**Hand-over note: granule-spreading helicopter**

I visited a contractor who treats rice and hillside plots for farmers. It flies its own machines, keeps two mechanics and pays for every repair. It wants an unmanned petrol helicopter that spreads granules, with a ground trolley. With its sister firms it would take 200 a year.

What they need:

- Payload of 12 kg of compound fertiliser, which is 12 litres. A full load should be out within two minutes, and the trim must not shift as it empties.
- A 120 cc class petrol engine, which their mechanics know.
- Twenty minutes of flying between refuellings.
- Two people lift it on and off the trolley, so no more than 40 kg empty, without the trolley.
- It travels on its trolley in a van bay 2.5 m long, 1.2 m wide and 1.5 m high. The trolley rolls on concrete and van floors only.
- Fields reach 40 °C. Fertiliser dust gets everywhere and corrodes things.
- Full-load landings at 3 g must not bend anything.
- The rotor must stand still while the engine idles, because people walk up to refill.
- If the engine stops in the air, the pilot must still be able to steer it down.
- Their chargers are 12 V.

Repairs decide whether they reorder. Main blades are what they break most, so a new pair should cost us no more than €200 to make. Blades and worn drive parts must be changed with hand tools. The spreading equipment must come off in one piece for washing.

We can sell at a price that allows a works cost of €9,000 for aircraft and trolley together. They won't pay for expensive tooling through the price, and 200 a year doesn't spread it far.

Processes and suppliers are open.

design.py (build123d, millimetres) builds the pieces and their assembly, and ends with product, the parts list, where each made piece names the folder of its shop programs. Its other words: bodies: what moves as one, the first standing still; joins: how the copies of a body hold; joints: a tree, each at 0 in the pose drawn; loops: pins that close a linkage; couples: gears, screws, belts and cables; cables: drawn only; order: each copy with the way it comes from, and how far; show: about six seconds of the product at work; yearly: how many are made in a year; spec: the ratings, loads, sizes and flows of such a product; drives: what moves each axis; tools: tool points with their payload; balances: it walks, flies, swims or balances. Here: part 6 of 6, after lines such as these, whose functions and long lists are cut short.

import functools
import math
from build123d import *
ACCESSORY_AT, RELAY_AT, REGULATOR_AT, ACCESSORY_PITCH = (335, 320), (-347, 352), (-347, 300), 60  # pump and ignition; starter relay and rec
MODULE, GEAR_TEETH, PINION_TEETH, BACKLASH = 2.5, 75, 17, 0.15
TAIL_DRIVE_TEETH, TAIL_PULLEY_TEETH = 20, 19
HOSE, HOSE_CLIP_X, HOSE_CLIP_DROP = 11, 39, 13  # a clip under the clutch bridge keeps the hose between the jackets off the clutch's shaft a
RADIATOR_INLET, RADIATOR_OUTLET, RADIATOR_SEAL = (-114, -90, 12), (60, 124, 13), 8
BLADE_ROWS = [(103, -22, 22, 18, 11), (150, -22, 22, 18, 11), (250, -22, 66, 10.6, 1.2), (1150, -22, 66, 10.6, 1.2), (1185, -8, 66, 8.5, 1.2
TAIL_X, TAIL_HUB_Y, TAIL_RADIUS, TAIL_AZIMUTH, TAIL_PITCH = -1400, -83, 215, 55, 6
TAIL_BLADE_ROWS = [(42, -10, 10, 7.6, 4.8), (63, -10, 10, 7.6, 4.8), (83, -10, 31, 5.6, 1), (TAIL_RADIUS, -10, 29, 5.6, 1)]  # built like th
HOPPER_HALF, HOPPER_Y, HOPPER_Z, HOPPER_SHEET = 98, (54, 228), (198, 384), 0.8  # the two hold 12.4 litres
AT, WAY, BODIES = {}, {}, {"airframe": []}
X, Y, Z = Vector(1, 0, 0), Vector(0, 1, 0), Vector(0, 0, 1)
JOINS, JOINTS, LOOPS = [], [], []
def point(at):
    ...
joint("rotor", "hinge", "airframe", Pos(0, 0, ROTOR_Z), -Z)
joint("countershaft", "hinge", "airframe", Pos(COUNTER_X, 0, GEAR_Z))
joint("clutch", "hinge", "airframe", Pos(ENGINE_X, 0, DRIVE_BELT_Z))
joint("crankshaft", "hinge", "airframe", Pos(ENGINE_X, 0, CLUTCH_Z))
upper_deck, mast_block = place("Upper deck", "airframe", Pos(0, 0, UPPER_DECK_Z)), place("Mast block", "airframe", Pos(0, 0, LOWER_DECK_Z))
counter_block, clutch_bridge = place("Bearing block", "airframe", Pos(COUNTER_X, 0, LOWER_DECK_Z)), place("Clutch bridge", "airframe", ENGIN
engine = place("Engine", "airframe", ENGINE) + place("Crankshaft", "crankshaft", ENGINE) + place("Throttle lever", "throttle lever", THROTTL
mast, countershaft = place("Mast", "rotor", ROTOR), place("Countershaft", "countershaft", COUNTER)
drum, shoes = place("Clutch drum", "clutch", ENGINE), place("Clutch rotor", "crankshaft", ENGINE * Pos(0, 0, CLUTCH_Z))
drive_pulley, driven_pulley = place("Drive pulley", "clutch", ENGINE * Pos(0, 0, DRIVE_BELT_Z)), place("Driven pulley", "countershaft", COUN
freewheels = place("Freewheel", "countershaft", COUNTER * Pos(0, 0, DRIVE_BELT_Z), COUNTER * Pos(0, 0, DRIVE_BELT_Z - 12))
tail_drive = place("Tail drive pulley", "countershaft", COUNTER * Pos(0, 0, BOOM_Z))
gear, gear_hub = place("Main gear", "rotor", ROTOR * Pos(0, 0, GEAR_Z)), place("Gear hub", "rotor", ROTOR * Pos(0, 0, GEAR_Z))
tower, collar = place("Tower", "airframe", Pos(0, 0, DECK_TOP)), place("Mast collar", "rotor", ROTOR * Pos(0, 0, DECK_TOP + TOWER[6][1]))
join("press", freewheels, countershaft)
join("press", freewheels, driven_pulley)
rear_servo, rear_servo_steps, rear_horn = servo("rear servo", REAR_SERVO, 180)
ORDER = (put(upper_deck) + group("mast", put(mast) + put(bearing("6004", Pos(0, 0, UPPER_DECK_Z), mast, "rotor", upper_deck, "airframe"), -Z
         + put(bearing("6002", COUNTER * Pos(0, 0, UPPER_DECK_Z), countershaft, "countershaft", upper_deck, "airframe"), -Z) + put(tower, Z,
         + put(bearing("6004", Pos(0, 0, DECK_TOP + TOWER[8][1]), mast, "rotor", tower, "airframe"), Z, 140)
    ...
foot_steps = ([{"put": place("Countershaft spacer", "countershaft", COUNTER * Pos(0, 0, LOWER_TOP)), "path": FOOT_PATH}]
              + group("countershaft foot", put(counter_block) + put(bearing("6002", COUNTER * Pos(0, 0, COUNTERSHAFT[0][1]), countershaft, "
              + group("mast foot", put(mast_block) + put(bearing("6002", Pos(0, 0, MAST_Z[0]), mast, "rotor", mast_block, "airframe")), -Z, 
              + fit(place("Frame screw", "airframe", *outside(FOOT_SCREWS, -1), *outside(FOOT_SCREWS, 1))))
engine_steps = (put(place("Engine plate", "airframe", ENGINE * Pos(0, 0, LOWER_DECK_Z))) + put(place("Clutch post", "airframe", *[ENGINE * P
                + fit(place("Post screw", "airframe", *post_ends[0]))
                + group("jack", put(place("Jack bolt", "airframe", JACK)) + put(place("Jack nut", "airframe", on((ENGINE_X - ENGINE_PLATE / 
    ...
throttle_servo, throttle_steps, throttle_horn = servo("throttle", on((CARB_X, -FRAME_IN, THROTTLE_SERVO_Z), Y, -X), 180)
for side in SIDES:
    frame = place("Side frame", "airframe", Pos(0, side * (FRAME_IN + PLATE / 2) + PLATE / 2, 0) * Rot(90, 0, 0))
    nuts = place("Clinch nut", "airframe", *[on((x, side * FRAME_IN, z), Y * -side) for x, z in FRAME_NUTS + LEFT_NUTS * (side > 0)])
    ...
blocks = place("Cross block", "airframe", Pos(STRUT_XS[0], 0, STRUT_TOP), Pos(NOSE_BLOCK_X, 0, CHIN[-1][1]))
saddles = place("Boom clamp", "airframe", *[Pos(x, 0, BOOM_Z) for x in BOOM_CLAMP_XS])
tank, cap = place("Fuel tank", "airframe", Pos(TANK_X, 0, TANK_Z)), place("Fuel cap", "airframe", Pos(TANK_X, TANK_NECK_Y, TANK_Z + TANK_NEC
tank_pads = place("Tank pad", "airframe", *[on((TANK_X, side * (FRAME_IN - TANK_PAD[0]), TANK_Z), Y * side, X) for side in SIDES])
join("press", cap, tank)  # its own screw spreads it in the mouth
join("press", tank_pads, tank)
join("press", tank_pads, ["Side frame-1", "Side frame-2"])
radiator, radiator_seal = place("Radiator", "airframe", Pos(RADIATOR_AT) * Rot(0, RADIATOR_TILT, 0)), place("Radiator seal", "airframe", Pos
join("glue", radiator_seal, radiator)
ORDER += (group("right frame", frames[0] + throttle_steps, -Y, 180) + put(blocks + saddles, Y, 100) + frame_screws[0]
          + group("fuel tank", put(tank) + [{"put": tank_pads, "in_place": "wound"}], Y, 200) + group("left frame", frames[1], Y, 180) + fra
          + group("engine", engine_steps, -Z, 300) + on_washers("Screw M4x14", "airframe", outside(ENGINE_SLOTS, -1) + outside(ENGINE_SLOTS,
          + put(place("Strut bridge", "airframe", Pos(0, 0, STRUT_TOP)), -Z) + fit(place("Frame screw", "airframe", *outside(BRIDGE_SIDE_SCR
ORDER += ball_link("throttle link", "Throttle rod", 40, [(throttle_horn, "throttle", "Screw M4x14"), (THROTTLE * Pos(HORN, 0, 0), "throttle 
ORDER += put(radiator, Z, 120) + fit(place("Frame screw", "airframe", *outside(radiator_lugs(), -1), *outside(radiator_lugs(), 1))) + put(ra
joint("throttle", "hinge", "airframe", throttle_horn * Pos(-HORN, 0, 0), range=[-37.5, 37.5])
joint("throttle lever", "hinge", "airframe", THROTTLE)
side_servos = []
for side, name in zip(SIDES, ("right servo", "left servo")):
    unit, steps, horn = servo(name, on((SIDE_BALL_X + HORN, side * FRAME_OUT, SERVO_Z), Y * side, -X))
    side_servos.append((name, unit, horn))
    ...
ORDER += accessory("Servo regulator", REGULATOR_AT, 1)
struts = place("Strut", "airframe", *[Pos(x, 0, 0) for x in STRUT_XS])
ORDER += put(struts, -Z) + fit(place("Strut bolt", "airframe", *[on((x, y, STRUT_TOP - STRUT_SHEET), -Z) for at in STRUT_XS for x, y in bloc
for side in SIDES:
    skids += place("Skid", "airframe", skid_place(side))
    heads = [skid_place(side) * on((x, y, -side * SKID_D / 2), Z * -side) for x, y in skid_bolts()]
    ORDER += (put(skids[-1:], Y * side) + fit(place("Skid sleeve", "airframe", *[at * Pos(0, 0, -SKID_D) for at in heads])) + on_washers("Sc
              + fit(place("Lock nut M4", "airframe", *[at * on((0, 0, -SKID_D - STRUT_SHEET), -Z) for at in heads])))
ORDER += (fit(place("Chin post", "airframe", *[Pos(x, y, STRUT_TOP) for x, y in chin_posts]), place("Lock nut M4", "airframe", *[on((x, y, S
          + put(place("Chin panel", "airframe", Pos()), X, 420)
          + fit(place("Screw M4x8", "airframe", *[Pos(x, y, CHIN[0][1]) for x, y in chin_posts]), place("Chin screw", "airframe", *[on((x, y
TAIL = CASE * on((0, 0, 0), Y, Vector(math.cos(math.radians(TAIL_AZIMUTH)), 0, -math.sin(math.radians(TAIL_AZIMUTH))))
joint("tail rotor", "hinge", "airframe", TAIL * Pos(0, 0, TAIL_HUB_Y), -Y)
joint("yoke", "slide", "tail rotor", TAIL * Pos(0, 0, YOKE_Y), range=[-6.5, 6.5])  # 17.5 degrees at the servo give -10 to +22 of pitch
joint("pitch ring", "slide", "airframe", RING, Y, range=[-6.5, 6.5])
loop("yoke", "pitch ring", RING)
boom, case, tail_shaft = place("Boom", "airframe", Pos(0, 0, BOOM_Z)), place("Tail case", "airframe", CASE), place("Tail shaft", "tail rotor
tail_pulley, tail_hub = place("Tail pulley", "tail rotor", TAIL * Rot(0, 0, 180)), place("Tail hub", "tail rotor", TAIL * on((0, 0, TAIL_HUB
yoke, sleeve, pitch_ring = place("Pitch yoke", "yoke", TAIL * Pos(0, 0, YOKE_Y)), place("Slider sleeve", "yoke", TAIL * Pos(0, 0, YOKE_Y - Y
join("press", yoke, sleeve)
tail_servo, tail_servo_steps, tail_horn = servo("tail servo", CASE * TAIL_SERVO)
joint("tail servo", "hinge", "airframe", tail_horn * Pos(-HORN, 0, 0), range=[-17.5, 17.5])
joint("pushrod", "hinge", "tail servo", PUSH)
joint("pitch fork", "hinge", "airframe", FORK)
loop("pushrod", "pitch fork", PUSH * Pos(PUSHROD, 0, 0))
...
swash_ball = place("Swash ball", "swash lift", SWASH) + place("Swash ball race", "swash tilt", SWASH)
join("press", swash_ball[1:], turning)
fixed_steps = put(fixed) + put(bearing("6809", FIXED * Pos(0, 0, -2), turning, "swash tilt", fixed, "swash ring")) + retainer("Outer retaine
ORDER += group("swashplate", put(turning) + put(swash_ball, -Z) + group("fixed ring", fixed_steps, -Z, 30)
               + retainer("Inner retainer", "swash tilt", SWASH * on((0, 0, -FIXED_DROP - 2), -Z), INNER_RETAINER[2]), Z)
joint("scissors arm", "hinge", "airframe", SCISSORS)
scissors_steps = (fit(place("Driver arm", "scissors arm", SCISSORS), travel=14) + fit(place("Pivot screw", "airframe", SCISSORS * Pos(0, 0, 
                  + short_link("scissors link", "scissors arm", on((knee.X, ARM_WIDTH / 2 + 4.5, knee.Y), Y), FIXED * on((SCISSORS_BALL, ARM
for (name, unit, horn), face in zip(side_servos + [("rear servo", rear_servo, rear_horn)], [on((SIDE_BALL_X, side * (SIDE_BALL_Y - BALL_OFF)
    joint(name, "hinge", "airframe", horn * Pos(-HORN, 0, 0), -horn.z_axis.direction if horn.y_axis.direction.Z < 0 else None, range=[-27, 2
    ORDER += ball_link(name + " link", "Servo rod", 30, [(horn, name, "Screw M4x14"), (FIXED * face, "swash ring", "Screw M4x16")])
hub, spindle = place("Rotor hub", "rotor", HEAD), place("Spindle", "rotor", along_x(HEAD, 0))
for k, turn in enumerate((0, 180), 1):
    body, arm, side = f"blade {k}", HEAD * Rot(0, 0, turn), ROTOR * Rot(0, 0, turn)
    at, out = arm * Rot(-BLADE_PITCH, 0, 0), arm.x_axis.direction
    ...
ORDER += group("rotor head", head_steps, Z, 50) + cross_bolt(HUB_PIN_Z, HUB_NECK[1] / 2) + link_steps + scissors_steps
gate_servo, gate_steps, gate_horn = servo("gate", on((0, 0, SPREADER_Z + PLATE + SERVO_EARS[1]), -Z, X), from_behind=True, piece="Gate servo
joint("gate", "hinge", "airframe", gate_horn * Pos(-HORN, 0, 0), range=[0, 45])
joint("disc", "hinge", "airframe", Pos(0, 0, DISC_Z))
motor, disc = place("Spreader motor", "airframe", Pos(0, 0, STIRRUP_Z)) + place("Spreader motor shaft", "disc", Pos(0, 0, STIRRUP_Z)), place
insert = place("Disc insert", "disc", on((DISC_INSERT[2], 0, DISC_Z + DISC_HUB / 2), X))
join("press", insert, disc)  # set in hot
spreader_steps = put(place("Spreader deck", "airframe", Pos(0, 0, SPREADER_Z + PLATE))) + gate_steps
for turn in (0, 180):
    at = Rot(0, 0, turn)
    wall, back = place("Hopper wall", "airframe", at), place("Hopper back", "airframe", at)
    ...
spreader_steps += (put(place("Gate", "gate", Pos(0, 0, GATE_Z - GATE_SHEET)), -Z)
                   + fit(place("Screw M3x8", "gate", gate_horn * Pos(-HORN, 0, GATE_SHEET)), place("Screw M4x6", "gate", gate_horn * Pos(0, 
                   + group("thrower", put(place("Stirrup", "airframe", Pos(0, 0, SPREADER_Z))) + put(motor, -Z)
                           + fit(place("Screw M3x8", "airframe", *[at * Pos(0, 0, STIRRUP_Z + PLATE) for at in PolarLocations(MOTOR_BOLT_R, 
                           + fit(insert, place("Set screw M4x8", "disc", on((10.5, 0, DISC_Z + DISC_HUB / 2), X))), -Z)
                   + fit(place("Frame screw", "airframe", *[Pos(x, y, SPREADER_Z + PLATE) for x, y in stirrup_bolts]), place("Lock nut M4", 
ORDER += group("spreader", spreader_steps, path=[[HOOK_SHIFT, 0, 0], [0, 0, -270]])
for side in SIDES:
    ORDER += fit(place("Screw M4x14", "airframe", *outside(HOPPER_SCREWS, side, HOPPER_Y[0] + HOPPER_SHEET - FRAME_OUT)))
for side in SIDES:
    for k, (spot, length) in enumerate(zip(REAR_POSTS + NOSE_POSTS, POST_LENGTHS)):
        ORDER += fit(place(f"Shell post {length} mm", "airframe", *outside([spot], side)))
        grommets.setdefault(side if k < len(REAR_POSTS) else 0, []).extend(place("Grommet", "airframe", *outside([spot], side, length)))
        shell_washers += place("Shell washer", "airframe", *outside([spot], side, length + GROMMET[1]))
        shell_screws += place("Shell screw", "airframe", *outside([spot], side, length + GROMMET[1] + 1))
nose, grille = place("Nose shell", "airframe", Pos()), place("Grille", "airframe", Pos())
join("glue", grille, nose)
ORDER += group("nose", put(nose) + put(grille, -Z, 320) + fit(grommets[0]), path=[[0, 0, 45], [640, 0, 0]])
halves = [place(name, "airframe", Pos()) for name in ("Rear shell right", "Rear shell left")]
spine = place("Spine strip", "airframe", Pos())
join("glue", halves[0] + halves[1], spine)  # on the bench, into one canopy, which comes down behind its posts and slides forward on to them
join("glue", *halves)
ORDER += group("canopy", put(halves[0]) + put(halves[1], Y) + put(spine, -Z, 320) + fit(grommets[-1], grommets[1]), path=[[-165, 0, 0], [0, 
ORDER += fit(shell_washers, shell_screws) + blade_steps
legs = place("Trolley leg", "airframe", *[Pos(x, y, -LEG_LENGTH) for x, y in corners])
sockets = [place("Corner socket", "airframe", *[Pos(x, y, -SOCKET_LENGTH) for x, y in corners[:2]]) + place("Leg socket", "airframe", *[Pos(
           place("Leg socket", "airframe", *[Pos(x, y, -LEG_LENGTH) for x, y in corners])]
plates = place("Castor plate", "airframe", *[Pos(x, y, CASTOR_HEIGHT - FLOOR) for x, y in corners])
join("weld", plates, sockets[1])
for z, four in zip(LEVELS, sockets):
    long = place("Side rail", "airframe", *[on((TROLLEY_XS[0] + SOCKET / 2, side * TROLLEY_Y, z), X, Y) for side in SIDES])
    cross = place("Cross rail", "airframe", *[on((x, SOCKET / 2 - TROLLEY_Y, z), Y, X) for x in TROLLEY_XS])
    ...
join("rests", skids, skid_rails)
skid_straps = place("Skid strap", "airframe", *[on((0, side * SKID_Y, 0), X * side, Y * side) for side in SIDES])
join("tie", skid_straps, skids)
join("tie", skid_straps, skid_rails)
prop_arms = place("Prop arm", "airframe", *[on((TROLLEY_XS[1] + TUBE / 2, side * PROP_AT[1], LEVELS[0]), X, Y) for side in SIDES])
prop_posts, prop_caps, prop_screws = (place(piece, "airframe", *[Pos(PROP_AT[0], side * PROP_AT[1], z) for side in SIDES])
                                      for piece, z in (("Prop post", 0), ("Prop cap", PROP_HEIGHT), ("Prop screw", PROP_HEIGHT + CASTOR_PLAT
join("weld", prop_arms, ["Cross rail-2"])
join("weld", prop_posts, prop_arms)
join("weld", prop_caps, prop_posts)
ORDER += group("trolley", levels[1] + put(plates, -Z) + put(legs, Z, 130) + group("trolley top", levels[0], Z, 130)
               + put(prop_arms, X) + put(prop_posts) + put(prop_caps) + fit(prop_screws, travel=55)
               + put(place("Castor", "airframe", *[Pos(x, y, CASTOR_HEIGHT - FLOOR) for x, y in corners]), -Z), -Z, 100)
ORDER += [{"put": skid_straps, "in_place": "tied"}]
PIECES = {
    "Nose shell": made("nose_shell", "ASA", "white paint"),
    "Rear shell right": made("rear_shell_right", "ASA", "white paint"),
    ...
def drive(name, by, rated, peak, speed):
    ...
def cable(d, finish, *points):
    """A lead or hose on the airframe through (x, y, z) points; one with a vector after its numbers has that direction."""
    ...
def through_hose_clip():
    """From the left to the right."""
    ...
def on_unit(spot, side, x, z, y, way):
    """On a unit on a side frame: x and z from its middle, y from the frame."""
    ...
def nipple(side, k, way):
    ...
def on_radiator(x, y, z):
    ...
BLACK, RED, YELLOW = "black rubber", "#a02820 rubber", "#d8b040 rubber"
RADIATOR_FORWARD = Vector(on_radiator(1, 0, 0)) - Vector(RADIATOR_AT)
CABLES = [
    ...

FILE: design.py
    cable(HOSE, BLACK, nipple(1, 0, Z), (250, 77, 378), (258, 47, 411), *through_hose_clip(), (258, -46, 410), (243, -71, 376), nipple(-1, 0, -Z)),
    cable(HOSE, BLACK, nipple(-1, 1, Z), (230, -102, 380), (262, -96, 446), (*on_radiator(*RADIATOR_INLET), RADIATOR_FORWARD)),
    cable(HOSE, BLACK, (*on_radiator(*RADIATOR_OUTLET), Y), (455, 160, 385), (375, 162, 340), on_unit(ACCESSORY_AT, 1, 0, 0, 64, -Y)),
]

product = {
    "name": "Petrol crop helicopter, 12 kg payload",
    "yearly": 200,
    "pieces": PIECES,
    "bodies": BODIES,
    "joins": JOINS,
    "joints": JOINTS,
    "loops": LOOPS,
    "couples": [{"follows": "countershaft", "drive": "rotor", "ratio": GEAR_TEETH / PINION_TEETH, "between": countershaft + gear},
                {"follows": "clutch", "drive": "countershaft", "between": drive_pulley + driven_pulley, "belt": "Drive belt-1"},
                {"follows": "crankshaft", "drive": "clutch", "ratio": 1, "between": shoes + drum, "friction": True},
                {"follows": "tail rotor", "drive": "countershaft", "ratio": TAIL_DRIVE_TEETH / TAIL_PULLEY_TEETH, "between": tail_pulley + tail_drive, "belt": "Tail belt-1"}],
    # 11.5 N m at 7500 rpm, through 6 : 1 at 95%, gives 65 N m at 1250 rpm; hovering at 47 kg takes 37. The tail rotor turns at 5800 rpm.
    "drives": [drive("rotor", engine[:2], 50, 65, 7500), *[drive(name, unit, 1.6, 4.8, 420) for name, unit, _ in side_servos], drive("rear servo", rear_servo, 1.6, 4.8, 420),
               drive("tail servo", tail_servo, 1.6, 4.8, 420), drive("throttle", throttle_servo, 1.6, 4.8, 420), drive("gate", gate_servo, 1.6, 4.8, 420), drive("disc", motor, 0.2, 0.8, 6000)],
    "tools": [{"on": "Spreader deck-1", "at": point((0, 0, sum(HOPPER_Z) / 2)), "payload_kg": 12}],
    "balances": True,
    "cables": CABLES,
    "order": ORDER,
    "show": [{"move": {"throttle": 30, "rotor": 330, "right servo": -15, "left servo": -15, "rear servo": -15, "tail servo": 0}, "seconds": 1.2},
             {"move": {"rotor": 1000, "right servo": 27, "left servo": 27, "rear servo": 27, "tail servo": 17.5}, "seconds": 1.2, "steady": True},
             {"move": {"rotor": 1670, "right servo": -13, "left servo": -13, "rear servo": 26, "gate": 45, "disc": 720}, "seconds": 1.2, "steady": True},
             {"move": {"rotor": 2340, "right servo": -24, "left servo": 24, "rear servo": 0, "tail servo": -17.5, "disc": 1800}, "seconds": 1.2, "steady": True},
             {"move": {"rotor": 2670, "right servo": 0, "left servo": 0, "tail servo": 0, "throttle": 0, "gate": 0, "disc": 2160}, "seconds": 1.2}],
    "spec": {"grams": 43500, "volts": 12,
             "loads": [{"on": "Main blade-1", "newtons": 11000, "way": list(HEAD.x_axis.direction), "at": point(HEAD * Pos(BLADE_ROWS[1][0], 0, 0))},  # the blades' pull at full speed
                       {"on": "Tail blade-1", "newtons": 1700, "way": list(TAIL.x_axis.direction), "at": point(TAIL * Pos(TAIL_BLADE_ROWS[1][0], 0, TAIL_HUB_Y))}]},
}
